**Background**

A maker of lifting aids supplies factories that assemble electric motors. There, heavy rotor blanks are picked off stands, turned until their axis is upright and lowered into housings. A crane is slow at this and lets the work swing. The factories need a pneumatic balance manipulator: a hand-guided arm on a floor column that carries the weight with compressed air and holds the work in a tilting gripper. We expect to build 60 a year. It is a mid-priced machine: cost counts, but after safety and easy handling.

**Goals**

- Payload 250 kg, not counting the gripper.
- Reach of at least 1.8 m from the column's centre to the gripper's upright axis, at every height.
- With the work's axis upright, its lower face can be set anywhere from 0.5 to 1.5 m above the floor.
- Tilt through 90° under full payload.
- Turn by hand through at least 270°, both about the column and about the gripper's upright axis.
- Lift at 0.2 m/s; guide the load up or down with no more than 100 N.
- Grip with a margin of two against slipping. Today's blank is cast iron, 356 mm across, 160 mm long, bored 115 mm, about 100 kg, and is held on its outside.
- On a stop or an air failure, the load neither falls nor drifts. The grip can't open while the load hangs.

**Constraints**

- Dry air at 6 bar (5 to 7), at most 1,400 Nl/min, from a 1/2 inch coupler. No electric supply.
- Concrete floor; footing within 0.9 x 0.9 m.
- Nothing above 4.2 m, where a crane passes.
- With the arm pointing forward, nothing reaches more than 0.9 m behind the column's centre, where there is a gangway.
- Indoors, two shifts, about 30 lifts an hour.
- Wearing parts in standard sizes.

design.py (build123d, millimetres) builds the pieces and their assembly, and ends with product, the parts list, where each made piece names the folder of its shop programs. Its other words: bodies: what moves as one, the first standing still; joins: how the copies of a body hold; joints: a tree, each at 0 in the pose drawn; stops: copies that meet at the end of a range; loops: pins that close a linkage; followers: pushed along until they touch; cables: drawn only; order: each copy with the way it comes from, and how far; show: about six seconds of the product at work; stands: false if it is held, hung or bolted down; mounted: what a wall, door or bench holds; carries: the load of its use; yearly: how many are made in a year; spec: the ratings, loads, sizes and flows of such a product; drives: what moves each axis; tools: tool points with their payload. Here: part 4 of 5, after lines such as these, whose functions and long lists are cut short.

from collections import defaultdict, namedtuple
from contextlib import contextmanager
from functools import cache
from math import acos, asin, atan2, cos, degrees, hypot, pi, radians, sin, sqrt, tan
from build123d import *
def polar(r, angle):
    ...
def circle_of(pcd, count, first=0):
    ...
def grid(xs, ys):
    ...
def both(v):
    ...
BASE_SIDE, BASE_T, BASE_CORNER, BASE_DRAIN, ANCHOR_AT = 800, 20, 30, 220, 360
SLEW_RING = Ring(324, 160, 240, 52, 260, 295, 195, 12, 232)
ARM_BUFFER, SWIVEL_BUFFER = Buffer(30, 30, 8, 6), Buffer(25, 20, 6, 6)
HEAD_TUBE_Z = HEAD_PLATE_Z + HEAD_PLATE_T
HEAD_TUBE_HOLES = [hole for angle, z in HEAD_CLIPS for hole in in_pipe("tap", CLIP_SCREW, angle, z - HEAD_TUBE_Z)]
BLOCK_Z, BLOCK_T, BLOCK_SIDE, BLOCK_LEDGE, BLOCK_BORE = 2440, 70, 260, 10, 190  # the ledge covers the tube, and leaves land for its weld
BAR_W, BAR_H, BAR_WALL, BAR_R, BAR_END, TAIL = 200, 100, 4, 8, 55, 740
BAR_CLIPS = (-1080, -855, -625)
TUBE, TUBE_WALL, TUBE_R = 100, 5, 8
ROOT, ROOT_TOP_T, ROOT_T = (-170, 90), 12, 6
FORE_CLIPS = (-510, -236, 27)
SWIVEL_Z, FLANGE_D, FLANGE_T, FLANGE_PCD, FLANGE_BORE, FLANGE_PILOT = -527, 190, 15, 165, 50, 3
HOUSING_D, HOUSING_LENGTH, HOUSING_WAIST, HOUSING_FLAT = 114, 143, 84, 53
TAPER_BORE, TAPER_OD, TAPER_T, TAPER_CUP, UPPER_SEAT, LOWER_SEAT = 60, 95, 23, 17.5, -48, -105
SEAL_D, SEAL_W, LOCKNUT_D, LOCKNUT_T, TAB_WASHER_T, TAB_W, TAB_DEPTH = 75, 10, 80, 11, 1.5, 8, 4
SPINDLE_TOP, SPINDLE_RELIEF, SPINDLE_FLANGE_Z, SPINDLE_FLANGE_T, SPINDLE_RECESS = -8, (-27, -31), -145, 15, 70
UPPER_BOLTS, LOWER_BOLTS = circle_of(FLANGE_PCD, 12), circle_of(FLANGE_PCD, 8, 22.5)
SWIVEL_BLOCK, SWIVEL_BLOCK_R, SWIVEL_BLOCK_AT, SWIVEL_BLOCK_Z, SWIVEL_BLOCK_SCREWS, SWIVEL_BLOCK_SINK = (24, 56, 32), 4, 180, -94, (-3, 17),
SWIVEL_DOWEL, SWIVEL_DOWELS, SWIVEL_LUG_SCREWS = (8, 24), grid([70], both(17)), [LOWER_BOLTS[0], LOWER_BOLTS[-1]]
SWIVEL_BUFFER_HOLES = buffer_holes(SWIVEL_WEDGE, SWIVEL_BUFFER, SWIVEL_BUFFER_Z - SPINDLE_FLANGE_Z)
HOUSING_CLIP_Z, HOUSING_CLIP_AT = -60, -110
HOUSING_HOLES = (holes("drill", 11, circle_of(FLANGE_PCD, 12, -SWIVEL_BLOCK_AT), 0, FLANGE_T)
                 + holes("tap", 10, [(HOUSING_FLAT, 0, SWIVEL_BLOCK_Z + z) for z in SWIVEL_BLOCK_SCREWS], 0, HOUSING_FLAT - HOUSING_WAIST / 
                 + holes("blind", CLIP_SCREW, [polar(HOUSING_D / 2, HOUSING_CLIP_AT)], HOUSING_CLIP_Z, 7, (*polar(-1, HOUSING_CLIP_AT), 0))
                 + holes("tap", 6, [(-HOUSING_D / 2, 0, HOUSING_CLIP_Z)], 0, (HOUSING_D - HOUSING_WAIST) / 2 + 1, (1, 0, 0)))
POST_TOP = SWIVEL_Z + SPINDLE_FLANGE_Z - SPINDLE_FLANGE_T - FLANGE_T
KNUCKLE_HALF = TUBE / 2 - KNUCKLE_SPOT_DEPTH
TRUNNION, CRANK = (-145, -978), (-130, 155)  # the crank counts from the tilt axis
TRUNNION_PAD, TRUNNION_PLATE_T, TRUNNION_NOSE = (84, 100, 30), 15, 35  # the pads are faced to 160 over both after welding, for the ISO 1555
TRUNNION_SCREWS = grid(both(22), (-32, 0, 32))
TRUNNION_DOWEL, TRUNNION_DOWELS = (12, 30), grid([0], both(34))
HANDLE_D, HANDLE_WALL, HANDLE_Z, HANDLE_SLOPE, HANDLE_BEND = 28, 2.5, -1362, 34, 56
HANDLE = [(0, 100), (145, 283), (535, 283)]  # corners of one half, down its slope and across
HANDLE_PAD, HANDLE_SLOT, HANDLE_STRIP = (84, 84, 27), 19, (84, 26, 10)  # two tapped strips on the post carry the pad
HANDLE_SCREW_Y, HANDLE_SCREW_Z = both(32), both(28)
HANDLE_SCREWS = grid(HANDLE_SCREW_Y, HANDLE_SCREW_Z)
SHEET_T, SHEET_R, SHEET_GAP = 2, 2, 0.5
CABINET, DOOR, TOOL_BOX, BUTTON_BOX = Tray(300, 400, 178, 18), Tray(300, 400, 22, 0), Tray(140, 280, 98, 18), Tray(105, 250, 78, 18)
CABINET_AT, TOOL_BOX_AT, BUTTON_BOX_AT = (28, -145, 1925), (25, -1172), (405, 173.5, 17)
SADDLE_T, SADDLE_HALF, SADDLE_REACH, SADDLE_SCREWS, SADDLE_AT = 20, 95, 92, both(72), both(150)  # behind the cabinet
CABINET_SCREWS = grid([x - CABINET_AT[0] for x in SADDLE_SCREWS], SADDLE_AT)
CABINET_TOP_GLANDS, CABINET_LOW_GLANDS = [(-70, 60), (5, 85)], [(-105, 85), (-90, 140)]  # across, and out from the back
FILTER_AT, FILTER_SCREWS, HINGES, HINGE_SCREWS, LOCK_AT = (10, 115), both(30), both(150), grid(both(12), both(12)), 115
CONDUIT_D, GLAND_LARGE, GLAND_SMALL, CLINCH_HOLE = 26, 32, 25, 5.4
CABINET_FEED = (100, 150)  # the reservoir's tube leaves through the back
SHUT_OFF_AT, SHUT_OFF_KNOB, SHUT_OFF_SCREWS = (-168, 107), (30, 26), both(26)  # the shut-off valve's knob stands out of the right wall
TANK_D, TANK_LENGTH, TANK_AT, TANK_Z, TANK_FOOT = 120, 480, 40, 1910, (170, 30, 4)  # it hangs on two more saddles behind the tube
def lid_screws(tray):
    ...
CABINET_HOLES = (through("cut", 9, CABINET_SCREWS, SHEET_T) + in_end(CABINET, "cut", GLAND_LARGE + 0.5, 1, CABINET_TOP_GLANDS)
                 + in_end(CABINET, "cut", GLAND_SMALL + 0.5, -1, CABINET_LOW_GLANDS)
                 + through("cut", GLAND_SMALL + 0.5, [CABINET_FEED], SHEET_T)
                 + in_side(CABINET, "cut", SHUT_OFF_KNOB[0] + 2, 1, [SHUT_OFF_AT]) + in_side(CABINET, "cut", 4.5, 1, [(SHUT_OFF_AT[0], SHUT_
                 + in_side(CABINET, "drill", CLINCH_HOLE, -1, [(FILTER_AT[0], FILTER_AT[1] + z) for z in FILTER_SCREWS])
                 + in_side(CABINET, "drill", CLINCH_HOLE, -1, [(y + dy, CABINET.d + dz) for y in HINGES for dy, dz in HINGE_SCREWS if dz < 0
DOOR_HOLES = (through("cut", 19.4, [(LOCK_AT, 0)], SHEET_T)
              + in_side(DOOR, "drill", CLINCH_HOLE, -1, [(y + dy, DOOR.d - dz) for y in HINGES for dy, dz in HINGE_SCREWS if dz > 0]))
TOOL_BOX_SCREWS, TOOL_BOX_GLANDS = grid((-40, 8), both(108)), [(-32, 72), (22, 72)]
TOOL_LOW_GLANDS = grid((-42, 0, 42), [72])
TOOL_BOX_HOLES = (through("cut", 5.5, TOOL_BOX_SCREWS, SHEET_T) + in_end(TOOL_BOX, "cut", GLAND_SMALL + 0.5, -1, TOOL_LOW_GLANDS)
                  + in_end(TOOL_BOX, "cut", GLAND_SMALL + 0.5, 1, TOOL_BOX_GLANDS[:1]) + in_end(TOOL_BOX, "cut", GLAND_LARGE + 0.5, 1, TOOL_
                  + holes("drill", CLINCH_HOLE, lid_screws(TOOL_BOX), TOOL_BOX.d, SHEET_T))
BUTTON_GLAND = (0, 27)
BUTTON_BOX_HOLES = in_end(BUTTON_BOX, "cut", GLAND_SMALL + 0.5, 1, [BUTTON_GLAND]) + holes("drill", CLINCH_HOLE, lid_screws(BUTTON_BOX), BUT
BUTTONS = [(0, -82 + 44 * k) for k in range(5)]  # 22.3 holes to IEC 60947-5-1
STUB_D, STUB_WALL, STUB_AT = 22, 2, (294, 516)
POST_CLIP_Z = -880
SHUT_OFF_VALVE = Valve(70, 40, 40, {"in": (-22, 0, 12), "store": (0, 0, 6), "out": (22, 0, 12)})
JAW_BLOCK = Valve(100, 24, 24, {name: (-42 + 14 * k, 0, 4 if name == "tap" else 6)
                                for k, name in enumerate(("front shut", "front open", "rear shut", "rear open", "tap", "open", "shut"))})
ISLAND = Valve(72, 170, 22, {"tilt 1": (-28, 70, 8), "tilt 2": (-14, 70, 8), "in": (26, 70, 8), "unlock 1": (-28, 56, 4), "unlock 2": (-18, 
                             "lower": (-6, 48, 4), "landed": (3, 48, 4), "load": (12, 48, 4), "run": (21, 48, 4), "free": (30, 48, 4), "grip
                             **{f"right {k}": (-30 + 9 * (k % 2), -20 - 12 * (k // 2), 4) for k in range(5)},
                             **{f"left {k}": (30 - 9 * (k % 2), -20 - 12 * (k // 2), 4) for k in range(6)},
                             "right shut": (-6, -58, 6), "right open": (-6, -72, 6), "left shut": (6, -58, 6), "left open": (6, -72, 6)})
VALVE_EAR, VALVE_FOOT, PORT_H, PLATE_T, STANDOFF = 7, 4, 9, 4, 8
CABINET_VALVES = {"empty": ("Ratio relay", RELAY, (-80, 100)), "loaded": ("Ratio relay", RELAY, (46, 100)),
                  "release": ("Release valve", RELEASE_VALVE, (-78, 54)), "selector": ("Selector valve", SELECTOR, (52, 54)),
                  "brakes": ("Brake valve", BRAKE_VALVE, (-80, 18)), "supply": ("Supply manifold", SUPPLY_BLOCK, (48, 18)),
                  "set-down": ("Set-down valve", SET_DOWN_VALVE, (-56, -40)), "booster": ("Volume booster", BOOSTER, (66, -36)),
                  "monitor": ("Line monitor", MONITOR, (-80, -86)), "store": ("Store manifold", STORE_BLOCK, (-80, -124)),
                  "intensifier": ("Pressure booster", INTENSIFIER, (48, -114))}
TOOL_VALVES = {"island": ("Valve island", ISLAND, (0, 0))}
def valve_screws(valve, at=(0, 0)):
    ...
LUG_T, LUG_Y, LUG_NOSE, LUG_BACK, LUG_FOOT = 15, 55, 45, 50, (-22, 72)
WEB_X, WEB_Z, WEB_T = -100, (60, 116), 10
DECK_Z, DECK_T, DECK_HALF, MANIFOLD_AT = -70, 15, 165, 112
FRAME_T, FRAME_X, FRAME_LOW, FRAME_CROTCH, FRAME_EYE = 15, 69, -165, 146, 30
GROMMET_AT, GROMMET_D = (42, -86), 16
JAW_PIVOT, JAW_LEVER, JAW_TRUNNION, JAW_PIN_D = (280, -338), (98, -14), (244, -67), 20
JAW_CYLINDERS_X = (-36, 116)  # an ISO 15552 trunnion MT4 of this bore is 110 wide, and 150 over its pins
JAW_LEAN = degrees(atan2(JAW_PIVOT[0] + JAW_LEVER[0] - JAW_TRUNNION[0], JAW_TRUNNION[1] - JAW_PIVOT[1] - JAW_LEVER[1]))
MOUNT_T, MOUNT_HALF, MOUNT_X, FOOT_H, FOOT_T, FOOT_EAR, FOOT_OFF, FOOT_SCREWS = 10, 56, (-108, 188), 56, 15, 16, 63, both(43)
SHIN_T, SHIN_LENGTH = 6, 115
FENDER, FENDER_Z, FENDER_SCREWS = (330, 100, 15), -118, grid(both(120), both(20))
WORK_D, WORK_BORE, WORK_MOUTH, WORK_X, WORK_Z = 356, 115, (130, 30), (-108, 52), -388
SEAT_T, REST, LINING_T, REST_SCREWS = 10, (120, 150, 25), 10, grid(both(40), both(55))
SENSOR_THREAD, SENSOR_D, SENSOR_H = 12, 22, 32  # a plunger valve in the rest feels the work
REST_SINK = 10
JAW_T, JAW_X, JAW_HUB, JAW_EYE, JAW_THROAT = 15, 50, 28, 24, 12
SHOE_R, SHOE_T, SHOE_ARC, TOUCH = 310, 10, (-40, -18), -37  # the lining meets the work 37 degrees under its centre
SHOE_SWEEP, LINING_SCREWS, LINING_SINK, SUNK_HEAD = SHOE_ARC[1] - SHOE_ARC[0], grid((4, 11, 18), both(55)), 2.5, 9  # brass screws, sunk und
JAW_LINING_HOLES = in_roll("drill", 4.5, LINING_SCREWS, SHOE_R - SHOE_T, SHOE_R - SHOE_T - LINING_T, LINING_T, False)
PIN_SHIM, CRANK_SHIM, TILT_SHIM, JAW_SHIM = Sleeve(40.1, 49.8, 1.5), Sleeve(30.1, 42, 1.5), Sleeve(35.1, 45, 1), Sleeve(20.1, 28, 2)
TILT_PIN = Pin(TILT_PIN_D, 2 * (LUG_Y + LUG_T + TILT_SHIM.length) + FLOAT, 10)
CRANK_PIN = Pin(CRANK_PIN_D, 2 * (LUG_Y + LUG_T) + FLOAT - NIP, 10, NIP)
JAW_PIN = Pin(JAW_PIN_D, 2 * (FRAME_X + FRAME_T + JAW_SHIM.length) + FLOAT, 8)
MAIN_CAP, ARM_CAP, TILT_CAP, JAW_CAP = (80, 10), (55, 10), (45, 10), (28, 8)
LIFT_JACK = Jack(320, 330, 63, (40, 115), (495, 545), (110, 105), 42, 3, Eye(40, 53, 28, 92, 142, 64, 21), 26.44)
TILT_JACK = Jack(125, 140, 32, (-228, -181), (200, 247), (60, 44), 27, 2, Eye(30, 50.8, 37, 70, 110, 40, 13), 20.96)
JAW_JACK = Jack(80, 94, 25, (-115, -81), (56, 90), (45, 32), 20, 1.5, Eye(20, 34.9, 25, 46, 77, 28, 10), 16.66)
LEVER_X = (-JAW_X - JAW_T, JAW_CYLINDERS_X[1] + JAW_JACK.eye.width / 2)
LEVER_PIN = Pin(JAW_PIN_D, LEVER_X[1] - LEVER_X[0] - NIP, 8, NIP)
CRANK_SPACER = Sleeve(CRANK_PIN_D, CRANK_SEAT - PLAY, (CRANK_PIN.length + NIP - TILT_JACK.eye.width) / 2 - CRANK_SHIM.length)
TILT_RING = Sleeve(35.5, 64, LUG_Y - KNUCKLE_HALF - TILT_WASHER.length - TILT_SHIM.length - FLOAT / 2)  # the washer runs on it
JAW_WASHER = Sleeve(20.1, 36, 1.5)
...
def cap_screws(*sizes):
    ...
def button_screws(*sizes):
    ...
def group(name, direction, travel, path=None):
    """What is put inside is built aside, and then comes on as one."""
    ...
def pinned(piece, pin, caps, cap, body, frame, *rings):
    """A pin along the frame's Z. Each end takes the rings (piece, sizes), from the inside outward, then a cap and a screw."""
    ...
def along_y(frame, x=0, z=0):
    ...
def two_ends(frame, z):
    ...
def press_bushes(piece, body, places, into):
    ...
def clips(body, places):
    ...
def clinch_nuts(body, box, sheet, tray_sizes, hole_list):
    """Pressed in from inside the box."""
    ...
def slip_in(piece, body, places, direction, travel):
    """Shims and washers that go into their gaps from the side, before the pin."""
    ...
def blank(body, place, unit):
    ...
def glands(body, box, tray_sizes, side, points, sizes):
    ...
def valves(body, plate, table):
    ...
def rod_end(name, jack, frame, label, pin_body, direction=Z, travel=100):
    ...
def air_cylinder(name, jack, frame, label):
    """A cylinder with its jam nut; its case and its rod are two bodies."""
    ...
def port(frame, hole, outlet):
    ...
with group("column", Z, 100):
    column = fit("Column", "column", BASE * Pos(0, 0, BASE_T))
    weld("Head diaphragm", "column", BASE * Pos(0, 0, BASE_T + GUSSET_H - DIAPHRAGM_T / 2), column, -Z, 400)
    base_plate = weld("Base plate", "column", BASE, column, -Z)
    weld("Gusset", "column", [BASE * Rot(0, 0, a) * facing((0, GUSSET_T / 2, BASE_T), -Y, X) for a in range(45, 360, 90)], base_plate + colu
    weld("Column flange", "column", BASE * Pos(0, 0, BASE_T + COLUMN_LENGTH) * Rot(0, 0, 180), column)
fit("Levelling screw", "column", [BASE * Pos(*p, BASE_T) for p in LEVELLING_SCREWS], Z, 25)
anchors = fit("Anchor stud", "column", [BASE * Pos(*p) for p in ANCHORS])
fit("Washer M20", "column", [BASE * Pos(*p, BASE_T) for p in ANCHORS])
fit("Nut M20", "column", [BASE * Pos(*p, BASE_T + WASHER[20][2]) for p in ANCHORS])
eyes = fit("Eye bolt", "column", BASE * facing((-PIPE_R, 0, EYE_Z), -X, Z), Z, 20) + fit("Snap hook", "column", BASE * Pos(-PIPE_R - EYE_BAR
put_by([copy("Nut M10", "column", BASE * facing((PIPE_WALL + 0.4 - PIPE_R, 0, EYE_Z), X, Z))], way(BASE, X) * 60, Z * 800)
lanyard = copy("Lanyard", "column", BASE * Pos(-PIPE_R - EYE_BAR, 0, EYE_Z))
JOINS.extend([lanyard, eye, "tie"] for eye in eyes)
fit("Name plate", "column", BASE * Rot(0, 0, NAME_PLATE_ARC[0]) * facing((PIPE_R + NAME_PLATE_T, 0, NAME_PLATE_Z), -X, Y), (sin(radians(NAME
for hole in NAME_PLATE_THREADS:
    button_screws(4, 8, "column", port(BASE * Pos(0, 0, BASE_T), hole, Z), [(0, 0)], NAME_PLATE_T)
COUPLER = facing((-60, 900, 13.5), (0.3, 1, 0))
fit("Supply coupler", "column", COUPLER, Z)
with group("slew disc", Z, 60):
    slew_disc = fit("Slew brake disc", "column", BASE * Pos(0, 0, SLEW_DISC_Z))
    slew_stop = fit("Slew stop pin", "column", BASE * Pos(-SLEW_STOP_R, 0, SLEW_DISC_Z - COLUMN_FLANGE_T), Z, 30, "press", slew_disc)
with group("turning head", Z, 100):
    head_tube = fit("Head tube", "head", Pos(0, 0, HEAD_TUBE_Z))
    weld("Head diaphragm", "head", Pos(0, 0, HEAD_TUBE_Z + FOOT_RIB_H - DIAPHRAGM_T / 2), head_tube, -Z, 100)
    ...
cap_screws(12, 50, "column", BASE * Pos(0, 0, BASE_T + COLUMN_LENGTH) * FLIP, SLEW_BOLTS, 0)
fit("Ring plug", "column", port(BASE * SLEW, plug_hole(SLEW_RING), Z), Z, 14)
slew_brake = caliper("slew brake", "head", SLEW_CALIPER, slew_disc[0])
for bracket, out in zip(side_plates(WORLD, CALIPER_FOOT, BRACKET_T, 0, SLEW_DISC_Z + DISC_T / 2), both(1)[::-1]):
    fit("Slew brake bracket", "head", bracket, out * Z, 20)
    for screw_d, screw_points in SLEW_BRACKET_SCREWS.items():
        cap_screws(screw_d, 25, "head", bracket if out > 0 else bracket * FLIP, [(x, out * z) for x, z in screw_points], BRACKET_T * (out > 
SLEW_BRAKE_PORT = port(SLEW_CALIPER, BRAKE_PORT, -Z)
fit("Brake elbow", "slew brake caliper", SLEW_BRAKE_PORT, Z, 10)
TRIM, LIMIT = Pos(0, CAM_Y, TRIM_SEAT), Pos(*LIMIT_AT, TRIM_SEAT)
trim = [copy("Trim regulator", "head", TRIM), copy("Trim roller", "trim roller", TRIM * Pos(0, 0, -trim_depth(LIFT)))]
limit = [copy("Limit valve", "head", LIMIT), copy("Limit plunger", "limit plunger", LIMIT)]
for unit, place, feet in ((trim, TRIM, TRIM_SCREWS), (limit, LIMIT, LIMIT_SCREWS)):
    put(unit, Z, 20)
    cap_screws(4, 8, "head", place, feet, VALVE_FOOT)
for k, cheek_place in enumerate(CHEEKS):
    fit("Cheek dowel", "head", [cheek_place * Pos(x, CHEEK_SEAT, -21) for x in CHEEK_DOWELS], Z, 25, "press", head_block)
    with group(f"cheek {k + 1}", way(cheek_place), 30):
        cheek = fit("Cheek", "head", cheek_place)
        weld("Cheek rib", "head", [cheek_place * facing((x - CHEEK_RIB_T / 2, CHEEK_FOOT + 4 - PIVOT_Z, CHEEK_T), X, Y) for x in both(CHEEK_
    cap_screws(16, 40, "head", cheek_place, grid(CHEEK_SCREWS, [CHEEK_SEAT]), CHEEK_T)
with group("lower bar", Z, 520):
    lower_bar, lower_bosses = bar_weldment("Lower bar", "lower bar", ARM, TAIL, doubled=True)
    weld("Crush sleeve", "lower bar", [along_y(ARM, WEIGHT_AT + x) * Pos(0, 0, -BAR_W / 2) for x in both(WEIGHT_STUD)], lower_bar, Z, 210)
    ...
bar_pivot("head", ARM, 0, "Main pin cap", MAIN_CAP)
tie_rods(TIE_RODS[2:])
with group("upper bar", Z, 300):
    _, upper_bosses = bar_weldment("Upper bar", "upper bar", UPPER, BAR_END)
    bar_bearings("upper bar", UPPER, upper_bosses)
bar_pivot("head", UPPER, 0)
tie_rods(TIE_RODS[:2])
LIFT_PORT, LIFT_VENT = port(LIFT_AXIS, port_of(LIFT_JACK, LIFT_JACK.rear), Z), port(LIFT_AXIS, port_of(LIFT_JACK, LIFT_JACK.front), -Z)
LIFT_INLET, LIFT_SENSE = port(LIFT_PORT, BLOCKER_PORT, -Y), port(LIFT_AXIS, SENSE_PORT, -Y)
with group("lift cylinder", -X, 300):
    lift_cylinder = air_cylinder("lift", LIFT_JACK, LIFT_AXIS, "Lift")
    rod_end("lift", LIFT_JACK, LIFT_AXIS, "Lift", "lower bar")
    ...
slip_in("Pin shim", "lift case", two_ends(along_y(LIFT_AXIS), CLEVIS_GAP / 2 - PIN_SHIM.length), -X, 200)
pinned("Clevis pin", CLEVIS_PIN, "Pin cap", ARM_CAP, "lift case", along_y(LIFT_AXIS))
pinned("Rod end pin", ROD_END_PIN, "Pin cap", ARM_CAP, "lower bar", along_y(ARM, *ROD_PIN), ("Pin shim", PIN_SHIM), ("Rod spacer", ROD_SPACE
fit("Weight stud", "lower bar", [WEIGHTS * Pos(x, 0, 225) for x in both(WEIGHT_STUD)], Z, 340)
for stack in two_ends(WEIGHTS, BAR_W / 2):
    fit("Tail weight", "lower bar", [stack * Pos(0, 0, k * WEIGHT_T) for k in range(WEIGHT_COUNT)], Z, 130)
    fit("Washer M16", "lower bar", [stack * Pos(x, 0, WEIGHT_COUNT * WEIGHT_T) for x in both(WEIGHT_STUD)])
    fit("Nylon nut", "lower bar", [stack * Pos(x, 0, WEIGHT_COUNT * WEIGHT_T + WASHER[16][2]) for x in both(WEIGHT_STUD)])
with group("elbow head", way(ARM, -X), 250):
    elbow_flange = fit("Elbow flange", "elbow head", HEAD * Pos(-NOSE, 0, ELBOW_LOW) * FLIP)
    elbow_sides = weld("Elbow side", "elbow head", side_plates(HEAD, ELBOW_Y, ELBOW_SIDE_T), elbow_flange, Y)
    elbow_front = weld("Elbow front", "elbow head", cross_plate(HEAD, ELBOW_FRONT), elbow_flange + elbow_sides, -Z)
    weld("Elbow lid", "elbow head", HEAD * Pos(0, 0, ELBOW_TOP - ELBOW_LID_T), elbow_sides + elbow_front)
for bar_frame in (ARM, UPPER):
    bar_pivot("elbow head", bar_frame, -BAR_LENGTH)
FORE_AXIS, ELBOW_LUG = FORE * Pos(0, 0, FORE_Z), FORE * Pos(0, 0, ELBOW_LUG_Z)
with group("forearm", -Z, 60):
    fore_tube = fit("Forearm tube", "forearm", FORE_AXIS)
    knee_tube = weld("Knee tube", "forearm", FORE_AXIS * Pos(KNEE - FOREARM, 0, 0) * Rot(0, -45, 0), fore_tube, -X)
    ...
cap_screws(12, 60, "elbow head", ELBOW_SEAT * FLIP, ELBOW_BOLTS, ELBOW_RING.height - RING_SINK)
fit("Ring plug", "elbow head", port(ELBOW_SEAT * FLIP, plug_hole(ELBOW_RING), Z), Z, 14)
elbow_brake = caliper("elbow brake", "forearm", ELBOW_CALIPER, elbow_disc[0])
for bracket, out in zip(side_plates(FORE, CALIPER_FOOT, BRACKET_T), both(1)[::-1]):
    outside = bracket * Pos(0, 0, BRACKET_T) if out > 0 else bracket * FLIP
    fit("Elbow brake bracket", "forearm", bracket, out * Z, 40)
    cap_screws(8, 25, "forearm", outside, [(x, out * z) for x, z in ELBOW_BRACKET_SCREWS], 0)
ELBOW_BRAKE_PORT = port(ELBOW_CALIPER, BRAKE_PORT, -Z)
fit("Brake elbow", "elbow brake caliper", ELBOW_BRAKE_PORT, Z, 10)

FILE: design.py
HOUSING, SPINDLE = WRIST * Pos(0, 0, SWIVEL_Z) * Rot(0, 0, SWIVEL_BLOCK_AT), POST * Pos(0, 0, SWIVEL_Z)
SWIVEL_LUG = SPINDLE * Pos(0, 0, SPINDLE_FLANGE_Z)
with group("swivel", -Z, 30):
    housing = fit("Swivel housing", "forearm", HOUSING)
    for seat_place in (HOUSING * Pos(0, 0, UPPER_SEAT), HOUSING * Pos(0, 0, LOWER_SEAT) * FLIP):
        fit("Taper bearing cup", "forearm", seat_place, Z, 55, "press", housing)
        fit("Taper bearing cone", "post", seat_place, Z, 55)
    fit("Lip seal", "forearm", HOUSING * Pos(0, 0, -HOUSING_LENGTH), -Z, 15, "press", housing)
    with group("spindle", -Z, 160):
        spindle = fit("Swivel spindle", "post", SPINDLE)
        fit("Swivel dowel", "post", [SWIVEL_LUG * Pos(*p, -SWIVEL_DOWEL[1] / 2 - 1) for p in SWIVEL_DOWELS], Z, 20, "press", spindle)
        with group("swivel lug", Z, 20):
            fit("Swivel lug", "post", SWIVEL_LUG)
            swivel_buffers = fit("Swivel buffer", "post", [port(SWIVEL_LUG, hole, Z) for hole in SWIVEL_BUFFER_HOLES], Z, 10)
    fit("Tab washer", "post", SPINDLE * Pos(0, 0, UPPER_SEAT + TAPER_T), Z, 30)
    fit("Locknut", "post", SPINDLE * Pos(0, 0, UPPER_SEAT + TAPER_T + TAB_WASHER_T), Z, 30)
cap_screws(10, 40, "forearm", WRIST * Pos(0, 0, SWIVEL_Z - FLANGE_T) * FLIP, UPPER_BOLTS, 0)
fit("Dome nut", "forearm", [WRIST * Pos(*p, SWIVEL_Z + FLANGE_T) for p in UPPER_BOLTS], Z, 12)
fit("Grease nipple", "forearm", port(HOUSING, HOUSING_HOLES[-1], Z), Z, 8)
HOUSING_CLIP = port(HOUSING, HOUSING_HOLES[-2], polar(1, HOUSING_CLIP_AT + 90))

# ---- Post, tong and tilt
with group("post", -Z, 30):
    post = fit("Post", "post", POST)
    weld("Post flange", "post", POST * Pos(0, 0, POST_TOP), post)
    knuckle = weld("Knuckle", "post", along_y(TONG) * Pos(0, 0, -TUBE / 2), post, -Y)
    for pad_place in two_ends(along_y(POST, 0, TRUNNION[1]), TUBE / 2):
        trunnion_pad = weld("Trunnion pad", "post", pad_place, post)
        fit("Trunnion dowel", "post", [pad_place * Pos(*p, TRUNNION_PAD[2] + TRUNNION_PLATE_T - TRUNNION_DOWEL[1]) for p in TRUNNION_DOWELS], Z, 20, "press", trunnion_pad)
    weld("Handle strip", "post", [POST * facing((-TUBE / 2, 0, HANDLE_Z + z), -X, Y) for z in HANDLE_SCREW_Z], post)
    press_bushes("Tilt bush", "post", two_ends(along_y(TONG), KNUCKLE_HALF - BUSHES["Tilt bush"][2]), 2 * knuckle)
    fit("Tilt washer", "post", two_ends(along_y(TONG), KNUCKLE_HALF), Z, 10)
cap_screws(10, 40, "post", POST * Pos(0, 0, POST_TOP) * FLIP, LOWER_BOLTS, 0)
fit("Dome nut", "post", [SWIVEL_LUG * Pos(*p) for p in LOWER_BOLTS if p not in SWIVEL_LUG_SCREWS], Z, 12)
STOP_SEAT = HOUSING * facing((HOUSING_FLAT, 0, SWIVEL_BLOCK_Z), X, Y)
swivel_stop = fit("Swivel stop", "forearm", STOP_SEAT)
cap_screws(10, 25, "forearm", STOP_SEAT, grid([0], SWIVEL_BLOCK_SCREWS), SWIVEL_BLOCK[2] - SWIVEL_BLOCK_SINK)
SIDES = {"right": -1, "left": 1}
MOUNTS = {s: TONG * facing((0, s * on_slope(0, FOOT_H + MOUNT_T)[0], on_slope(0, FOOT_H + MOUNT_T)[1]), (0, s * cos(radians(JAW_LEAN)), sin(radians(JAW_LEAN))), X) for s in SIDES.values()}
SHIN_LEAN = degrees(atan2(JAW_PIVOT[0] - SHOULDER[0], SHOULDER[1] - JAW_PIVOT[1]) + asin(FRAME_EYE / hypot(JAW_PIVOT[0] - SHOULDER[0], JAW_PIVOT[1] - SHOULDER[1])))

with group("tong", -Z, 250):
    deck = fit("Tong deck", "tong", TONG * Pos(0, 0, DECK_Z))
    lugs = weld("Crank lug", "tong", side_plates(TONG, LUG_Y, LUG_T), deck, Y)
    weld("Crank web", "tong", cross_plate(TONG, WEB_X), lugs, -Z)
    frames = weld("Tong frame", "tong", [cross_plate(TONG, x) for x in (-FRAME_X - FRAME_T, FRAME_X)], deck, -Y)
    weld("Rest seat", "tong", TONG * Pos(0, 0, FRAME_LOW - SEAT_T), frames, -Z)
    for s, mount in MOUNTS.items():
        shin = TONG * facing((0, s * SHOULDER[0], SHOULDER[1]), (0, s * cos(radians(SHIN_LEAN)), sin(radians(SHIN_LEAN))), X)
        weld("Shin plate", "tong", shin * Pos(0, s * (SHIN_LENGTH / 2 + 2), -SHIN_T), frames)
        weld("Cylinder mount", "tong", mount, frames)
    REST_PLACE = TONG * Pos(0, 0, FRAME_LOW - SEAT_T) * FLIP
    SENSOR = REST_PLACE * FLIP
    with group("work rest", -Z, 60):
        work_rest = fit("Work rest", "tong", REST_PLACE)
        fit("Rest lining", "tong", REST_PLACE * Pos(0, 0, REST[2]), Z, 20, "glue", work_rest)
        fit("Work sensor", "tong", SENSOR, Z, 40)
    cap_screws(8, 25, "tong", REST_PLACE, REST_SCREWS, REST[2] - REST_SINK)
    GROMMET = TONG * Pos(*GROMMET_AT, DECK_Z + DECK_T)
    fit("Deck grommet", "tong", GROMMET, Z, 20, "press", deck)
    FENDER_PLACE = TONG * facing((-FRAME_X - FRAME_T, 0, FENDER_Z), -X, -Y)
    fit("Fender", "tong", FENDER_PLACE)
    fit("Fender sleeve", "tong", [FENDER_PLACE * Pos(*p) for p in FENDER_SCREWS], Z, 20)
    fit("Washer M6", "tong", [FENDER_PLACE * Pos(*p, FENDER[2]) for p in FENDER_SCREWS], Z, 10)
    button_screws(6, 25, "tong", FENDER_PLACE, FENDER_SCREWS, FENDER[2] + WASHER[6][2])
    MANIFOLDS = {s: TONG * Pos(0, s * MANIFOLD_AT, DECK_Z + DECK_T) for s in SIDES.values()}
    for manifold in MANIFOLDS.values():
        jaw_manifold = fit("Jaw manifold", "tong", manifold, Z, 20)
        cap_screws(4, 12, "tong", manifold, valve_screws(JAW_BLOCK), VALVE_FOOT)
    blank("tong", MANIFOLDS[SIDES["left"]] * Pos(*JAW_BLOCK.ports["tap"][:2], JAW_BLOCK.d + PORT_H), jaw_manifold)
    for side, s in SIDES.items():
        jaw, jaw_frame = f"{side} jaw", TONG * Rot(0, 0, 90 - 90 * s) * facing((0, *JAW_PIVOT), X, Y)
        with group(jaw, -Z, 100):
            jaw_plates = fit("Jaw plate", jaw, [jaw_frame * Pos(0, 0, x) for x in (JAW_X, -JAW_X - JAW_T)])
            shoe_place = jaw_frame * facing(on_shoe(SHOE_R, SHOE_ARC[0]), polar(-1, SHOE_ARC[0]), polar(1, SHOE_ARC[0] + 90))
            shoe = weld("Jaw shoe", jaw, shoe_place, jaw_plates)
            press_bushes("Jaw bush", jaw, two_ends(jaw_frame, JAW_X), jaw_plates)
            fit("Jaw lining", jaw, shoe_place * Pos(0, 0, SHOE_T), Z, 30, "glue", shoe)
            fit("Lining screw", jaw, [port(shoe_place * Pos(0, 0, SHOE_T), hole, Y) * Pos(0, 0, -LINING_SINK) for hole in JAW_LINING_HOLES], Z, 20)
        put([copy("Jaw sleeve", "tong", jaw_frame * Pos(0, 0, -JAW_SLEEVE.length / 2))], way(jaw_frame, X), 150)
        slip_in("Jaw shim", "tong", two_ends(jaw_frame, FRAME_X - JAW_SHIM.length), way(jaw_frame, X), 130)
        slip_in("Jaw washer", "tong", two_ends(jaw_frame, FRAME_X - JAW_SHIM.length - JAW_WASHER.length), way(jaw_frame, X), 130)
        pinned("Jaw pin", JAW_PIN, "Jaw pin cap", JAW_CAP, "tong", jaw_frame, ("Jaw shim", JAW_SHIM))
slip_in("Tilt shim", "tong", two_ends(along_y(TONG), LUG_Y - TILT_SHIM.length), way(TONG, X), 120)
slip_in("Tilt ring", "tong", two_ends(along_y(TONG), LUG_Y - TILT_SHIM.length - TILT_RING.length), way(TONG, X), 120)
pinned("Tilt pin", TILT_PIN, "Tilt pin cap", TILT_CAP, "tong", along_y(TONG), ("Tilt shim", TILT_SHIM))

# ---- Jaw cylinders
JAW_AXES, JAW_PORTS, jaw_cylinders = {}, {}, {}
for side, s in SIDES.items():
    jaw, outward = f"{side} jaw", way(MOUNTS[s])
    for end, x in zip(("front", "rear"), JAW_CYLINDERS_X):
        name = f"{side} {end}"
        JAW_AXES[name] = TONG * facing((x, s * JAW_TRUNNION[0], JAW_TRUNNION[1]), (0, s * sin(radians(JAW_LEAN)), -cos(radians(JAW_LEAN))), (0, -s * cos(radians(JAW_LEAN)), -sin(radians(JAW_LEAN))))
        JAW_PORTS[name] = [port(JAW_AXES[name], port_of(JAW_JACK, cap), -Z) for cap in (JAW_JACK.rear, JAW_JACK.front)]
        with group(name + " cylinder", outward, 150):
            jaw_cylinders[name] = air_cylinder(name, JAW_JACK, JAW_AXES[name], "Jaw")
            rod_end(name, JAW_JACK, JAW_AXES[name], "Jaw", jaw)
            for piece, place in zip(("Jaw check valve", "Jaw elbow"), JAW_PORTS[name]):
                fit(piece, name + " case", place, Z, 10)
            for dx in both(1):
                foot_place = MOUNTS[s] * facing((x + dx * (FOOT_OFF - FOOT_T / 2), 0, MOUNT_T), dx * X, dx * Y)
                with group(f"{name} foot {(dx + 3) // 2}", way(foot_place), 25):
                    foot = fit("Trunnion foot", "tong", foot_place)
                    press_bushes("Foot pivot bush", "tong", [foot_place * Pos(0, FOOT_H, 0)], foot)
        cap_screws(8, 25, "tong", MOUNTS[s], grid([x + dx for dx in both(FOOT_OFF)], FOOT_SCREWS), MOUNT_T + FOOT_EAR)
    lever = TONG * facing((0, s * (JAW_PIVOT[0] + JAW_LEVER[0]), JAW_PIVOT[1] + JAW_LEVER[1]), X, s * Y)
    for piece, x in (("Lever shim", -JAW_X), ("Lever sleeve", JAW_X - LEVER_SLEEVE.length), ("Lever spacer", JAW_X + JAW_T)):
        fit(piece, jaw, lever * Pos(0, 0, x), X, 60)
    pinned("Lever pin", LEVER_PIN, "Jaw pin cap", JAW_CAP, jaw, lever * Pos(0, 0, sum(LEVER_X) / 2))

# ---- Rod end of the tilt cylinder
TILT_AXIS = POST * facing((TRUNNION[0], 0, TRUNNION[1]), (tilt_line(0)[0], 0, tilt_line(0)[1]), (-tilt_line(0)[1], 0, tilt_line(0)[0]))
rod_end("tilt", TILT_JACK, TILT_AXIS, "Tilt", "tong", -Z)
slip_in("Crank shim", "tong", two_ends(along_y(TONG, *CRANK), TILT_JACK.eye.width / 2), way(TONG, -X), 80)
pinned("Crank pin", CRANK_PIN, "Tilt pin cap", TILT_CAP, "tong", along_y(TONG, *CRANK), ("Crank spacer", CRANK_SPACER))

# ---- Handle with its button boxes
PAD_FACE = -TUBE / 2 - HANDLE_STRIP[2]
HANDLE_PLANE = POST * facing((PAD_FACE - HANDLE_SLOT + HANDLE_D / 2, 0, HANDLE_Z), (-sin(radians(HANDLE_SLOPE)), 0, cos(radians(HANDLE_SLOPE))), (-cos(radians(HANDLE_SLOPE)), 0, -sin(radians(HANDLE_SLOPE))))
BUTTON_BOXES = {side: HANDLE_PLANE * Pos(BUTTON_BOX_AT[0], -s * BUTTON_BOX_AT[1], BUTTON_BOX_AT[2] - SHEET_T - BUTTON_BOX.d) * Rot(0, 0, 90) for side, s in SIDES.items()}
BUTTON_CAPS = {"right": ("Green button", "Green button", "Yellow button", "Red selector"),  # grip (with the left hand's), tilt, balance, brakes
               "left": ("Red button", "Red button", "Yellow button", "Red selector", "Green button")}  # release, tilt back, grip, stop, start
PAD_PLACE = POST * facing((PAD_FACE - HANDLE_PAD[2], 0, HANDLE_Z), X, Y)
BUTTON_GLANDS = {}
with group("handle", None, None, [way(POST, -X) * (HANDLE_STRIP[2] + 1), Z * 130, way(POST, -X) * 300]):
    handle = fit("Handle", "post", HANDLE_PLANE)
    weld("Handle pad", "post", PAD_PLACE, handle, -Z)
    for side, s in SIDES.items():
        stubs = weld("Handle stub", "post", [HANDLE_PLANE * facing((u, -s * HANDLE[2][1], 0), X, -s * Y) for u in STUB_AT], handle, -X, 30)
        clinch_nuts("post", BUTTON_BOXES[side], weld("Button box", "post", BUTTON_BOXES[side], stubs), BUTTON_BOX, BUTTON_BOX_HOLES)
    for side, s in SIDES.items():
        fit("Tube plug", "post", HANDLE_PLANE * facing((HANDLE[2][0], s * HANDLE[2][1], 0), X), Z, 15, "press", handle)
        BUTTON_GLANDS[side] = glands("post", BUTTON_BOXES[side], BUTTON_BOX, 1, [BUTTON_GLAND], [GLAND_SMALL])[0]
        lid = BUTTON_BOXES[side] * Pos(0, 0, BUTTON_BOX.d)
        with group(side + " buttons", way(lid), 60):
            fit(f"{side.capitalize()} button lid", "post", lid)
            button_valves = []
            for at, cap_piece in zip(BUTTONS, BUTTON_CAPS[side]):
                put([copy(piece, "post", lid * Pos(*at, SHEET_T)) for piece in ("Button bezel", cap_piece)], way(lid), 20)
                button_valves += fit("Button valve", "post", lid * Pos(*at), -Z, 18)
            blank("post", lid * Pos(BUTTONS[0][0] + BUTTON_PORTS["in"], BUTTONS[0][1], -BUTTON_VALVE) * FLIP, button_valves[:1])
        button_screws(4, 8, "post", lid, lid_screws(BUTTON_BOX), SHEET_T)
cap_screws(8, 35, "post", PAD_PLACE * FLIP, HANDLE_SCREWS, 0)

# ---- Tilt cylinder: its rod is screwed down into the rod end
TILT_PORTS = [port(TILT_AXIS, port_of(TILT_JACK, cap), outlet) for cap, outlet in ((TILT_JACK.rear, Z), (TILT_JACK.front, -Z))]
with group("tilt cylinder", None, None, [way(TILT_AXIS, -Z) * 35.6, way(POST, -X) * 250]):
    tilt_cylinder = air_cylinder("tilt", TILT_JACK, TILT_AXIS, "Tilt")
    fit("Tilt check valve", "tilt case", TILT_PORTS, Z, 10)
for k, (plate_place, out) in enumerate(zip(side_plates(POST, TUBE / 2 + TRUNNION_PAD[2], TRUNNION_PLATE_T, 0, TRUNNION[1]), both(1)[::-1])):
    with group(f"trunnion plate {k + 1}", way(plate_place, out * Z), 30):
        press_bushes("Trunnion bush", "post", [plate_place * Pos(TRUNNION[0], 0)], fit("Trunnion plate", "post", plate_place))
    cap_screws(8, 30, "post", plate_place if out > 0 else plate_place * FLIP, TRUNNION_SCREWS, TRUNNION_PLATE_T * (out > 0))


# ---- Valve boxes
def valve_plate(piece, body, box, screw_d, screw_length, points):
    fit(f"Standoff M{screw_d}", body, [box * Pos(*p, SHEET_T) for p in points], Z, 20)
    plate_place = box * Pos(0, 0, SHEET_T + STANDOFF)
    fit(piece, body, plate_place, Z, 200)
    cap_screws(screw_d, screw_length, body, plate_place, points, PLATE_T)
    return plate_place


TOOL_CASE = POST * facing((TOOL_BOX_AT[0], -TUBE / 2, TOOL_BOX_AT[1]), -Y, X)
with group("tool box", way(TOOL_CASE), 60):
    clinch_nuts("post", TOOL_CASE, fit("Tool box", "post", TOOL_CASE), TOOL_BOX, TOOL_BOX_HOLES)
    TOOL_TOP = glands("post", TOOL_CASE, TOOL_BOX, 1, TOOL_BOX_GLANDS, (GLAND_SMALL, GLAND_LARGE))
    TOOL_LOW = glands("post", TOOL_CASE, TOOL_BOX, -1, TOOL_LOW_GLANDS, 3 * [GLAND_SMALL])
TOOL_PLACES = valves("post", valve_plate("Tool box plate", "post", TOOL_CASE, 5, 20, TOOL_BOX_SCREWS), TOOL_VALVES)
fit("Tool box lid", "post", TOOL_CASE * Pos(0, 0, TOOL_BOX.d))
button_screws(4, 8, "post", TOOL_CASE, lid_screws(TOOL_BOX), TOOL_BOX.d + SHEET_T)
TANK = Rot(0, 0, TANK_AT + 90) * facing((0, CABINET_AT[1], TANK_Z), -Y, X)
fit("Reservoir", "head", TANK)
cap_screws(8, 16, "head", TANK, grid(SADDLE_SCREWS, SADDLE_AT), TANK_FOOT[2])
CASE = facing(CABINET_AT, -Y, X)
FEED = CASE * Pos(*CABINET_FEED) * FLIP
with group("cabinet", way(CASE), 60):
    clinch_nuts("head", CASE, fit("Cabinet", "head", CASE), CABINET, CABINET_HOLES)
    fit(f"Conduit gland M{GLAND_SMALL}", "head", FEED, Z, 14)
    fit(f"Gland nut M{GLAND_SMALL}", "head", CASE * Pos(*CABINET_FEED, SHEET_T), Z, CABINET.d)
CABINET_PLACES = valves("head", valve_plate("Cabinet plate", "head", CASE, 8, 25, CABINET_SCREWS), CABINET_VALVES)
CABINET_TOP = glands("head", CASE, CABINET, 1, CABINET_TOP_GLANDS, 2 * [GLAND_LARGE])
CABINET_LOW = glands("head", CASE, CABINET, -1, CABINET_LOW_GLANDS, 2 * [GLAND_SMALL])
SHUT_OFF = CASE * facing((CABINET.w / 2 - SHEET_T, *SHUT_OFF_AT), -X, Z)
shut_off = [copy(f"Shut-off {part}", "head", SHUT_OFF) for part in ("valve", "knob")]
put_by(shut_off, way(SHUT_OFF) * 50, way(CASE) * CABINET.d)
JOINS.append([*shut_off, "press"])
button_screws(4, 8, "head", SHUT_OFF * FLIP, grid(SHUT_OFF_SCREWS, [0]), SHEET_T)
FILTER = CASE * facing((-CABINET.w / 2, *FILTER_AT), -X, Z)
put([copy(f"Filter regulator {part}", "head", FILTER) for part in ("body", "knob", "bowl", "gauge")], way(FILTER), 20)
cap_screws(4, 8, "head", FILTER, grid(FILTER_SCREWS, [0]), VALVE_FOOT)
FILTER_IN, FILTER_OUTLET = [port(FILTER, hole, -Y) for hole in FILTER_PORTS]
fit("Filter elbow", "head", [FILTER_IN, FILTER_OUTLET], Z, 10)
DOOR_FACE = CASE * Pos(0, 0, CABINET.d + DOOR.d)
LOCK, HINGE_PLACES = DOOR_FACE * Pos(LOCK_AT, 0), [CASE * facing((-CABINET.w / 2, y, CABINET.d), -X, Y) for y in HINGES]
with group("door", None, None, [way(CASE, -X) * 12, way(CASE) * 40]):
    clinch_nuts("door", DOOR_FACE * FLIP, fit("Cabinet door", "door", DOOR_FACE * FLIP), DOOR, DOOR_HOLES)
    lock = [copy("Cam lock barrel", "door", LOCK), copy("Cam lock plug", "door lock", LOCK)]
    put(lock, way(LOCK), 30)
    fit("Cam lock nut", "door", LOCK * Pos(0, 0, -SHEET_T) * FLIP, Z, 16)
    fit("Cam lock tongue", "door lock", LOCK * Pos(0, 0, -LOCK_LENGTH), -Z, 10)
    button_screws(4, 8, "door lock", LOCK * FLIP, [(0, 0)], LOCK_LENGTH + TONGUE_T)
for hinge_place in HINGE_PLACES:
    leaves = [copy("Fixed leaf", "head", hinge_place), copy("Door leaf", "door", hinge_place)]
    put(leaves, way(hinge_place), 10)
    for leaf_body, s in (("head", 1), ("door", -1)):
        button_screws(4, 8, leaf_body, hinge_place, [p for p in HINGE_SCREWS if s * p[1] > 0], HINGE_T)
clips("lower bar", [ARM * Pos(x, 0, -BAR_H / 2) * FLIP for x in BAR_CLIPS])
FORE_CLIP_PLACES = [FORE_AXIS * Pos(x, 0, -TUBE / 2 - ROOT_T * (x > ROOT[0])) * FLIP for x in FORE_CLIPS]
clips("forearm", FORE_CLIP_PLACES + [HOUSING_CLIP])
POST_CLIP = POST * facing((TUBE / 2, 0, POST_CLIP_Z), X, -Y)
clips("post", [POST_CLIP])
HEAD_CLIP_PLACES = [port(Pos(0, 0, HEAD_TUBE_Z), hole, Z) for hole in HEAD_TUBE_HOLES]
clips("head", HEAD_CLIP_PLACES)
fit("Rotor blank", "work", TONG * facing((WORK_X[0], 0, WORK_Z), X, Y), -Z, 300)


# ==== Hoses, tubes and conduits
def mark(body, frame, xyz=(0, 0, 0), heading=None):
    return body, point(frame, *xyz), None if heading is None else way(frame, heading)


def marks(body, frame, *points):
    return [mark(body, frame, xyz) for xyz in points]


def back(route):
    return [(body, at, None if heading is None else -heading) for body, at, heading in route[::-1]]


CABLES = []


def hose(d, route, finish="black plastic"):
    """Where no heading is given, the hose runs evenly between its neighbours."""
    through = []
    for k, (body, at, heading) in enumerate(route):
        if heading is None:
            heading = ((at - route[k - 1][1]).normalized() + (route[k + 1][1] - at).normalized()).normalized()
        through.append([body, [round(v, 1) for v in at], [round(v, 3) for v in heading]])
    CABLES.append({"d": d, "finish": finish, "through": through})


def out_of_elbow(body, place, elbow):
    return [mark(body, place, (elbow.reach, 0, elbow.high), X)]


def out_of_pilot(body, place, elbow):
    return [mark(body, place, (elbow.pilot * (elbow.reach - 4), 0, pilot_height(elbow)), elbow.pilot * X)]


def out_of_valve(body, place, valve, name):
    x, y, _ = valve.ports[name]
    return [mark(body, place, (x, y, valve.d + PORT_H), Z)]


def out_of_gland(body, place, x=0, y=0):
    return [mark(body, place, (x, y, z), Z) for z in (-14, GLAND_H)]


def into_conduit(body, place, x=0, y=0):
    return [mark(body, place, (x, y, z), Z) for z in (-14, GLAND_H / 2)]


def conduit_end(body, place):
    return [mark(body, place, (0, 0, z), Z) for z in (GLAND_H / 2, GLAND_H)]


def through_clip(body, place, heading=X):
    return [mark(body, place, (0, 0, CLIP_H), heading)]


def in_cabinet(job, name):
    return out_of_valve("head", CABINET_PLACES[job], CABINET_VALVES[job][1], name)


def on_shut_off(name):
    return out_of_valve("head", SHUT_OFF, SHUT_OFF_VALVE, name)


def on_island(name):
    return out_of_valve("post", TOOL_PLACES["island"], ISLAND, name)


def jumper(d, start, end, rise):
    """An arch from port to port."""
    (body, a, up), (_, b, _) = start[0], end[0]
    hose(d, start + [(body, (a + b) / 2 + up * rise, (b - a - up * (b - a).dot(up)).normalized())] + back(end), PILOT)


PILOT = "#2f6fc4 plastic"
# Supply and lift
hose(12, out_of_elbow("head", FILTER_IN, FILTER_ELBOW) + marks("head", WORLD, (-179, -205, 1600)) + marks("column", WORLD, (-247, -150, 1328), (-250, 0, 1131), (-254, 100, 931), (-195, 215, 516), (-150, 420, 60))
     + [mark("column", COUPLER, (0, 0, -150), Z), mark("column", COUPLER, (0, 0, 0), Z)])
hose(12, out_of_elbow("head", FILTER_OUTLET, FILTER_ELBOW) + marks("head", WORLD, (-160, -303, 1790), (-135, -306, 1700), (-60, -335, 1640), (20, -335, 1590), (0, -290, 1548), (-70, -240, 1600))
     + back(out_of_gland("head", CABINET_LOW[0])) + [mark("head", CASE, (-62, -146, 85), X)] + back(on_shut_off("in")))
hose(12, on_shut_off("out") + marks("head", CASE, (44, -135, 136), (14, -50, 134), (-3, 4, 104)) + back(in_cabinet("supply", "in")))
hose(6, on_shut_off("store") + marks("head", CASE, (50, -166, 110), (10, -148, 120)) + back(in_cabinet("intensifier", "dump")), PILOT)
hose(12, in_cabinet("set-down", "out") + marks("head", CASE, (-82, -75, 135)) + out_of_gland("head", CABINET_LOW[1], -3.9) + marks("head", WORLD, (-100, -295, 1600), (-215, -305, 1558), (-345, -280, 1620), (-455, -215, 1705))
     + back(out_of_elbow("lift case", LIFT_INLET, LIFT_ELBOW)))
hose(4, in_cabinet("monitor", "pilot") + marks("head", CASE, (-88, -125, 130)) + out_of_gland("head", CABINET_LOW[1], 3.4, 6.3) + marks("head", WORLD, (-94, -290, 1592), (-215, -297, 1549), (-348, -273, 1612), (-458, -208, 1698))
     + marks("lift case", LIFT_PORT, (82, -75, 20)) + [mark("lift case", LIFT_PORT, BLOCKER_PILOT, -X)])
hose(4, in_cabinet("monitor", "sense") + marks("head", CASE, (-80, -125, 118)) + out_of_gland("head", CABINET_LOW[1], 3.4, -6.3) + marks("head", WORLD, (-75, -265, 1635), (-115, -215, 1622))
     + back(out_of_elbow("lift case", LIFT_SENSE, SENSE_ELBOW)))
hose(12, [mark("head", TANK, TANK_PORT, -X)] + marks("head", WORLD, (190, 20, 2130)) + back(out_of_gland("head", FEED)) + [mark("head", FEED, (0, 0, -70), -Z)]
     + marks("head", CASE, (70, 70, 150), (0, -50, 150)) + back(in_cabinet("store", "tank")))
# Balance trim and limit valve, through the short conduit and over the back of the block
SHORT_END = [mark("head", HEAD_CLIP_PLACES[1], (20, 0, CLIP_H), X)]
hose(CONDUIT_D, conduit_end("head", CABINET_TOP[1]) + marks("head", WORLD, (62, -200, 2235), (122, -110, 2262)) + through_clip("head", HEAD_CLIP_PLACES[1]) + SHORT_END)

for place, plan, ports, offs in ((TRIM, TRIM_BODY, TRIM_PORTS, ((4, 0), (-2, 5))), (LIMIT, LIMIT_BODY, LIMIT_PORTS, ((-6, -2), (0, -6)))):
    for (y, z, tube), off in zip(ports.values(), offs):
        hose(tube, [mark("head", place, (plan[1] + PORT_H, y, z), X), mark("head", place, (BLOCK_SIDE / 2 - 15 - place.position.X, y, z), X),
                    mark("head", place, (BLOCK_SIDE / 2 + 13 - place.position.X, y + 4, -18), 0.2 * Y - Z)]
             + [mark("head", HEAD_CLIP_PLACES[1], (20, off[0], CLIP_H + off[1]), -X)], PILOT)
# In the cabinet
for start, end, rise in ((("supply", "brakes"), ("brakes", "in"), 36), (("supply", "monitor"), ("monitor", "line"), 84), (("supply", "booster"), ("booster", "in"), 52),
                         (("supply", "tool"), ("intensifier", "in"), 84), (("intensifier", "out"), ("store", "in"), 36), (("store", "empty"), ("empty", "in"), 112),
                         (("store", "loaded"), ("loaded", "in"), 116), (("monitor", "empty"), ("empty", "signal"), 92), (("monitor", "loaded"), ("loaded", "signal"), 96),
                         (("empty", "out"), ("release", "empty"), 28), (("release", "empty on"), ("selector", "empty"), 38), (("loaded", "out"), ("selector", "loaded"), 28),
                         (("selector", "out"), ("booster", "pilot"), 40), (("booster", "out"), ("set-down", "in"), 44), (("monitor", "release"), ("release", "sense"), 46),
                         (("monitor", "booster"), ("booster", "sense"), 58), (("release", "reset"), ("selector", "landed"), 28), (("selector", "set-down"), ("set-down", "pilot"), 44)):
    jumper(CABINET_VALVES[start[0]][1].ports[start[1]][2], in_cabinet(*start), in_cabinet(*end), rise)
for start, over, gland, off in ((("store", "island"), [(-116, -70, 122), (-116, 60, 128)], 0, (-5.5, 0)), (("brakes", "elbow"), [(-98, 70, 150), (-72, 130, 125)], 0, (1.5, 6)),
                                (("selector", "load"), [(30, 75, 140)], 0, (6.5, 2)), (("selector", "lower"), [(30, 62, 146)], 0, (1.5, -1)),
                                (("monitor", "run"), [(-45, 0, 160), (-58, 125, 130)], 0, (6.5, -3)),
                                (("brakes", "pilot"), [(-56, 85, 125)], 0, (2.5, -6.5)), (("release", "out"), [(-106, 105, 120)], 0, (-2, -7.5)),
                                (("store", "trim"), [(-70, -50, 158), (-10, 90, 150)], 1, (4, 0)), (("monitor", "trim"), [(-66, -20, 146), (-18, 95, 140)], 1, (-2, 5)),
                                (("selector", "limit"), [(30, 70, 122)], 1, (-6, -2)), (("release", "in"), [(-25, 85, 120)], 1, (0, -6))):
    hose(CABINET_VALVES[start[0]][1].ports[start[1]][2], in_cabinet(*start) + marks("head", CASE, *over) + into_conduit("head", CABINET_TOP[gland], *off), PILOT)
# Main conduit, from the cabinet along the arm to the tool box
SWIVEL_LOOP = [(35, 105, -605), (45, 160, -650), (175, 250, -755), (195, 195, -860)]  # 700 from clip to clip, slack at both stops
hose(CONDUIT_D, conduit_end("head", CABINET_TOP[0]) + marks("head", WORLD, (-20, -175, 2285)) + through_clip("head", HEAD_CLIP_PLACES[0])
     + marks("head", WORLD, (-8, -172, 2490), (-70, -240, 2500), (-160, -232, 2410), (-300, -195, 2369))
     + marks("lower bar", WORLD, (-450, -165, 2400), (-535, -110, 2520), (-565, -45, 2655))
     + [step for x in BAR_CLIPS[::-1] for step in through_clip("lower bar", ARM * Pos(x, 0, -BAR_H / 2) * FLIP, -X)]
     + marks("elbow head", WORLD, (-1150, -45, 2745), (-1050, -75, 2620), (-1090, -80, 2490), (-1239, -70, 2433), (-1385, -45, 2480))
     + [step for place in FORE_CLIP_PLACES[::-1] for step in through_clip("forearm", place, -X)]
     + marks("forearm", WRIST, (128, 15, -400), (122, 52, -520)) + through_clip("forearm", HOUSING_CLIP, X)
     + marks("post", POST, *SWIVEL_LOOP) + through_clip("post", POST_CLIP, X)
     + marks("post", POST, (130, -60, -830), (95, -75, -735), (50, -125, -800)) + back(conduit_end("post", TOOL_TOP[1])))
# Brakes
hose(6, in_cabinet("brakes", "slew") + marks("head", CASE, (-100, -40, 150)) + out_of_gland("head", CABINET_LOW[1], 5.6) + marks("head", WORLD, (-40, -265, 1600), (70, -165, 1560), (190, -80, 1620), (230, -20, 1635))
     + back(out_of_elbow("slew brake caliper", SLEW_BRAKE_PORT, BRAKE_ELBOW)))
hose(6, [mark("forearm", FORE_CLIP_PLACES[-1], (14, 0, CLIP_H + 10), X + Z)] + marks("forearm", FORE, (110, 60, -470), (190, 20, -420)) + back(out_of_elbow("elbow brake caliper", ELBOW_BRAKE_PORT, BRAKE_ELBOW)))
# Tool box and tilt
for name, off in (("in", (-4, 0)), ("landed", (0, 7)), ("load", (4.5, 5)), ("run", (6, 0)), ("free", (4, -5)), ("lower", (-4.5, 7))):
    hose(ISLAND.ports[name][2], on_island(name) + into_conduit("post", TOOL_TOP[1], *off), PILOT)
for k, place, s in zip((2, 1), TILT_PORTS, (1, -1)):
    for job, mouth, in_gland, aside in (("tilt", out_of_elbow, (4.5 * s, 0), 0), ("unlock", out_of_pilot, (2.2 * s, -7), 7)):
        hose(ISLAND.ports[f"{job} {k}"][2], on_island(f"{job} {k}") + out_of_gland("post", TOOL_TOP[0], *in_gland)
             + marks("post", POST, (-32, -126 - aside, -925 + 6 * s), (-140, -122 - aside, -925 + 6 * s))
             + marks("tilt case", TILT_AXIS, (-88 - aside, 78 + aside, -30 - 18 * s), (-92 - aside, 28, -10 - 125 * s)) + back(mouth("tilt case", place, TILT_CHECK)))
# Buttons: a supply from valve to valve, and a signal from each
BUTTON_RUNS = {"right": [(-40, -125, -1420), (-150, -170, -1440)], "left": [(110, -50, -1420), (60, 95, -1400), (-100, 140, -1410)]}
for (side, s), gland in zip(SIDES.items(), TOOL_LOW[::2]):
    hose(18, conduit_end("post", gland) + marks("post", POST, *BUTTON_RUNS[side]) + back(conduit_end("post", BUTTON_GLANDS[side])))
    ports = [{job: [mark("post", BUTTON_BOXES[side], (x + dx, y, BUTTON_BOX.d - BUTTON_VALVE), -Z)] for job, dx in BUTTON_PORTS.items()} for x, y in BUTTONS[:len(BUTTON_CAPS[side])]]
    for here, onward in zip(ports, ports[1:]):
        jumper(4, here["on"], onward["in"], 22)
    for k, (start, off) in enumerate(zip([ports[-1]["on"]] + [port["signal"] for port in ports], circle_of(9, 6))):
        hose(4, start + into_conduit("post", BUTTON_GLANDS[side], *off), PILOT)
        hose(4, on_island(f"{side} {k}") + into_conduit("post", gland, *off), PILOT)
# Work sensor: fed by the air that shuts the jaws
from_sensor = [[mark("tong", SENSOR, (x, 0, SENSOR_H), Z), mark("tong", TONG, (x + 20, -42, -108)), *[mark("tong", GROMMET, (x / 2, 0, z), Z) for z in (-DECK_T - 3, 4)]] for x in SENSOR_PORTS]
hose(4, from_sensor[0] + marks("tong", TONG, (30, -98, 8)) + back(out_of_valve("tong", MANIFOLDS[SIDES["right"]], JAW_BLOCK, "tap")))
hose(4, on_island("gripped") + out_of_gland("post", TOOL_LOW[1]) + marks("post", POST, (128, -96, -1455)) + back(from_sensor[1]))
# Jaws
for side, s in SIDES.items():
    for job, cap, dy in (("shut", 0, -4), ("open", 1, 4)):
        hose(6, on_island(f"{side} {job}") + out_of_gland("post", TOOL_LOW[1], 4 * s, dy) + marks("post", POST, *([(120, -110 + dy, -1450)] if s < 0 else [(125, -40, -1430 + dy), (130, 90, -1450 + dy)]))
             + back(out_of_valve("tong", MANIFOLDS[s], JAW_BLOCK, job)))
        for end, x in zip(("front", "rear"), JAW_CYLINDERS_X):
            axis, name = JAW_AXES[f"{side} {end}"], f"{side} {end} case"
            shut, opens = JAW_PORTS[f"{side} {end}"]
            over = marks(name, axis, (-30, 20 * cap, -165 - 14 * cap)) + (marks(name, axis, (-68, 22, -100)) if cap else [])
            hose(6, out_of_valve("tong", MANIFOLDS[s], JAW_BLOCK, f"{end} {job}") + over + back(out_of_elbow(name, opens if cap else shut, JAW_ELBOW)))
            if cap:
                hose(4, out_of_pilot(name, opens, JAW_ELBOW) + back(out_of_pilot(name, shut, JAW_CHECK)))


def copies(piece, shape):
    return [place * shape for place in PLACES[piece]]


if __name__ == "__main__":
    assembly = Compound(children=[
        *copies("Base plate", make_base_plate()),  # Base plate
        *copies("Column", make_column()),  # Column
        *copies("Gusset", make_gusset()),  # Gusset
        *copies("Column flange", make_column_flange()),  # Column flange
        *copies("Levelling screw", make_set_screw(16, BASE_T)),  # Levelling screw
        *copies("Anchor stud", make_stud(20, 0, 62)),  # Anchor stud
        *copies("Washer M20", make_ring(*WASHER[20])),  # Washer M20
        *copies("Nut M20", make_nut(20, *NUT[20])),  # Nut M20
        *copies("Eye bolt", make_eye_bolt()),  # Eye bolt
        *copies("Snap hook", make_snap_hook()),  # Snap hook
        *copies("Nut M10", make_nut(10, *NUT[10])),  # Nut M10
        *copies("Lanyard", make_lanyard()),  # Lanyard
        *copies("Name plate", make_name_plate()),  # Name plate
        *copies("Supply coupler", make_coupler()),  # Supply coupler
        *copies("Slew brake disc", make_slew_disc()),  # Slew brake disc
        *copies("Slew stop pin", make_slew_stop_pin()),  # Slew stop pin
        *copies("Cap screw M10x25", make_cap_screw(10, 25)),  # Cap screw M10x25
        *copies("Head plate", make_head_plate()),  # Head plate
        *copies("Head tube", make_head_tube()),  # Head tube
        *copies("Head diaphragm", make_head_diaphragm()),  # Head diaphragm
        *copies("Foot rib", make_foot_rib()),  # Foot rib
        *copies("Stop lug", make_stop_lug()),  # Stop lug
        *copies("Head block", make_head_block()),  # Head block
        *copies("Trim bracket", make_trim_bracket()),  # Trim bracket
        *copies("Cabinet saddle", make_cabinet_saddle()),  # Cabinet saddle
        *copies("Stop buffer", make_buffer(ARM_BUFFER)),  # Stop buffer
        *copies("Foot bush", make_bush(*BUSHES["Foot bush"])),  # Foot bush
        *copies("Slew ring outer", make_outer_ring(SLEW_RING)),  # Slew ring outer
        *copies("Slew ring inner", make_inner_ring(SLEW_RING)),  # Slew ring inner
        *copies("Cap screw M12x60", make_cap_screw(12, 60)),  # Cap screw M12x60
        *copies("Cap screw M12x50", make_cap_screw(12, 50)),  # Cap screw M12x50
        *copies("Ring plug", make_set_screw(12, 12)),  # Ring plug
        *copies("Caliper carrier", make_caliper_carrier()),  # Caliper carrier
        *copies("Caliper body", make_caliper_body()),  # Caliper body
        *copies("Caliper cylinder", make_caliper_cylinder()),  # Caliper cylinder
        *copies("Caliper pad", make_caliper_pad()),  # Caliper pad
        *copies("Caliper piston", make_caliper_piston()),  # Caliper piston
        *copies("Cap screw M6x60", make_cap_screw(6, 60)),  # Cap screw M6x60
        *copies("Slew brake bracket", make_slew_bracket()),  # Slew brake bracket
        *copies("Cap screw M8x25", make_cap_screw(8, 25)),  # Cap screw M8x25
        *copies("Brake elbow", make_elbow_fitting(BRAKE_ELBOW)),  # Brake elbow
        *copies("Trim regulator", make_trim_regulator()),  # Trim regulator
        *copies("Trim roller", make_trim_roller()),  # Trim roller
        *copies("Limit valve", make_limit_valve()),  # Limit valve
        *copies("Limit plunger", make_limit_plunger()),  # Limit plunger
        *copies("Cheek dowel", make_stud(16, 0, 35)),  # Cheek dowel
        *copies("Cheek", make_cheek()),  # Cheek
        *copies("Cheek rib", make_cheek_rib()),  # Cheek rib
        *copies("Cap screw M16x40", make_cap_screw(16, 40)),  # Cap screw M16x40
        *copies("Lower bar", make_lower_bar()),  # Lower bar
        *copies("Bar cap", make_bar_cap()),  # Bar cap
        *copies("Pivot boss", make_pivot_boss()),  # Pivot boss
        *copies("Bar doubler", make_bar_doubler()),  # Bar doubler
        *copies("Crush sleeve", make_crush_sleeve()),  # Crush sleeve
        *copies("Rod pad", make_rod_pad()),  # Rod pad
        *copies("Rod lug", make_rod_lug()),  # Rod lug
        *copies("Cam seat", make_cam_seat()),  # Cam seat
        *copies("Cam dowel", make_stud(CAM_DOWEL[0], 0, CAM_DOWEL[1])),  # Cam dowel
        *copies("Balance cam", make_balance_cam()),  # Balance cam
        *copies("Cap screw M6x25", make_cap_screw(6, 25)),  # Cap screw M6x25
        *copies("Bore circlip", make_circlip()),  # Bore circlip
        *copies("Pivot bearing outer", make_roller_outer()),  # Pivot bearing outer
        *copies("Pivot bearing inner", make_roller_inner()),  # Pivot bearing inner
        *copies("Bearing spacer", make_bearing_spacer()),  # Bearing spacer
        *copies("Pin shim", make_ring(*PIN_SHIM)),  # Pin shim
        *copies("Pivot sleeve", make_pivot_sleeve()),  # Pivot sleeve
        *copies("Arm pin", make_arm_pin()),  # Arm pin
        *copies("Main pin cap", make_main_pin_cap()),  # Main pin cap
        *copies("Button screw M10x20", make_button_screw(10, 20)),  # Button screw M10x20
        *copies("Cheek tie rod", make_cheek_tie_rod()),  # Cheek tie rod
        *copies("Upper bar", make_upper_bar()),  # Upper bar
        *copies("Pin cap", make_pin_cap()),  # Pin cap
        *copies("Lift cylinder barrel", make_barrel(LIFT_JACK)),  # Lift cylinder barrel
        *copies("Lift cylinder rear cap", make_rear_cap(LIFT_JACK)),  # Lift cylinder rear cap
        *copies("Lift cylinder front cap", make_front_cap(LIFT_JACK)),  # Lift cylinder front cap
        *copies("Lift cylinder clevis", make_clevis()),  # Lift cylinder clevis
        *copies("Lift rod seal", make_rod_seal(LIFT_JACK)),  # Lift rod seal
        *copies("Lift piston rod", make_piston_rod(LIFT_JACK)),  # Lift piston rod
        *copies("Lift piston seal", make_piston_seal(LIFT_JACK)),  # Lift piston seal
        *copies("Lift bumper", make_bumper()),  # Lift bumper
        *copies("Lift tie rod", make_tie_rod()),  # Lift tie rod
        *copies("Lift end seal", make_end_seal()),  # Lift end seal
        *copies("Lift rod bush", make_rod_bush()),  # Lift rod bush
        *copies("Lift jam nut", make_jam_nut(LIFT_JACK)),  # Lift jam nut
        *copies("Lift rod eye", make_rod_eye(LIFT_JACK)),  # Lift rod eye
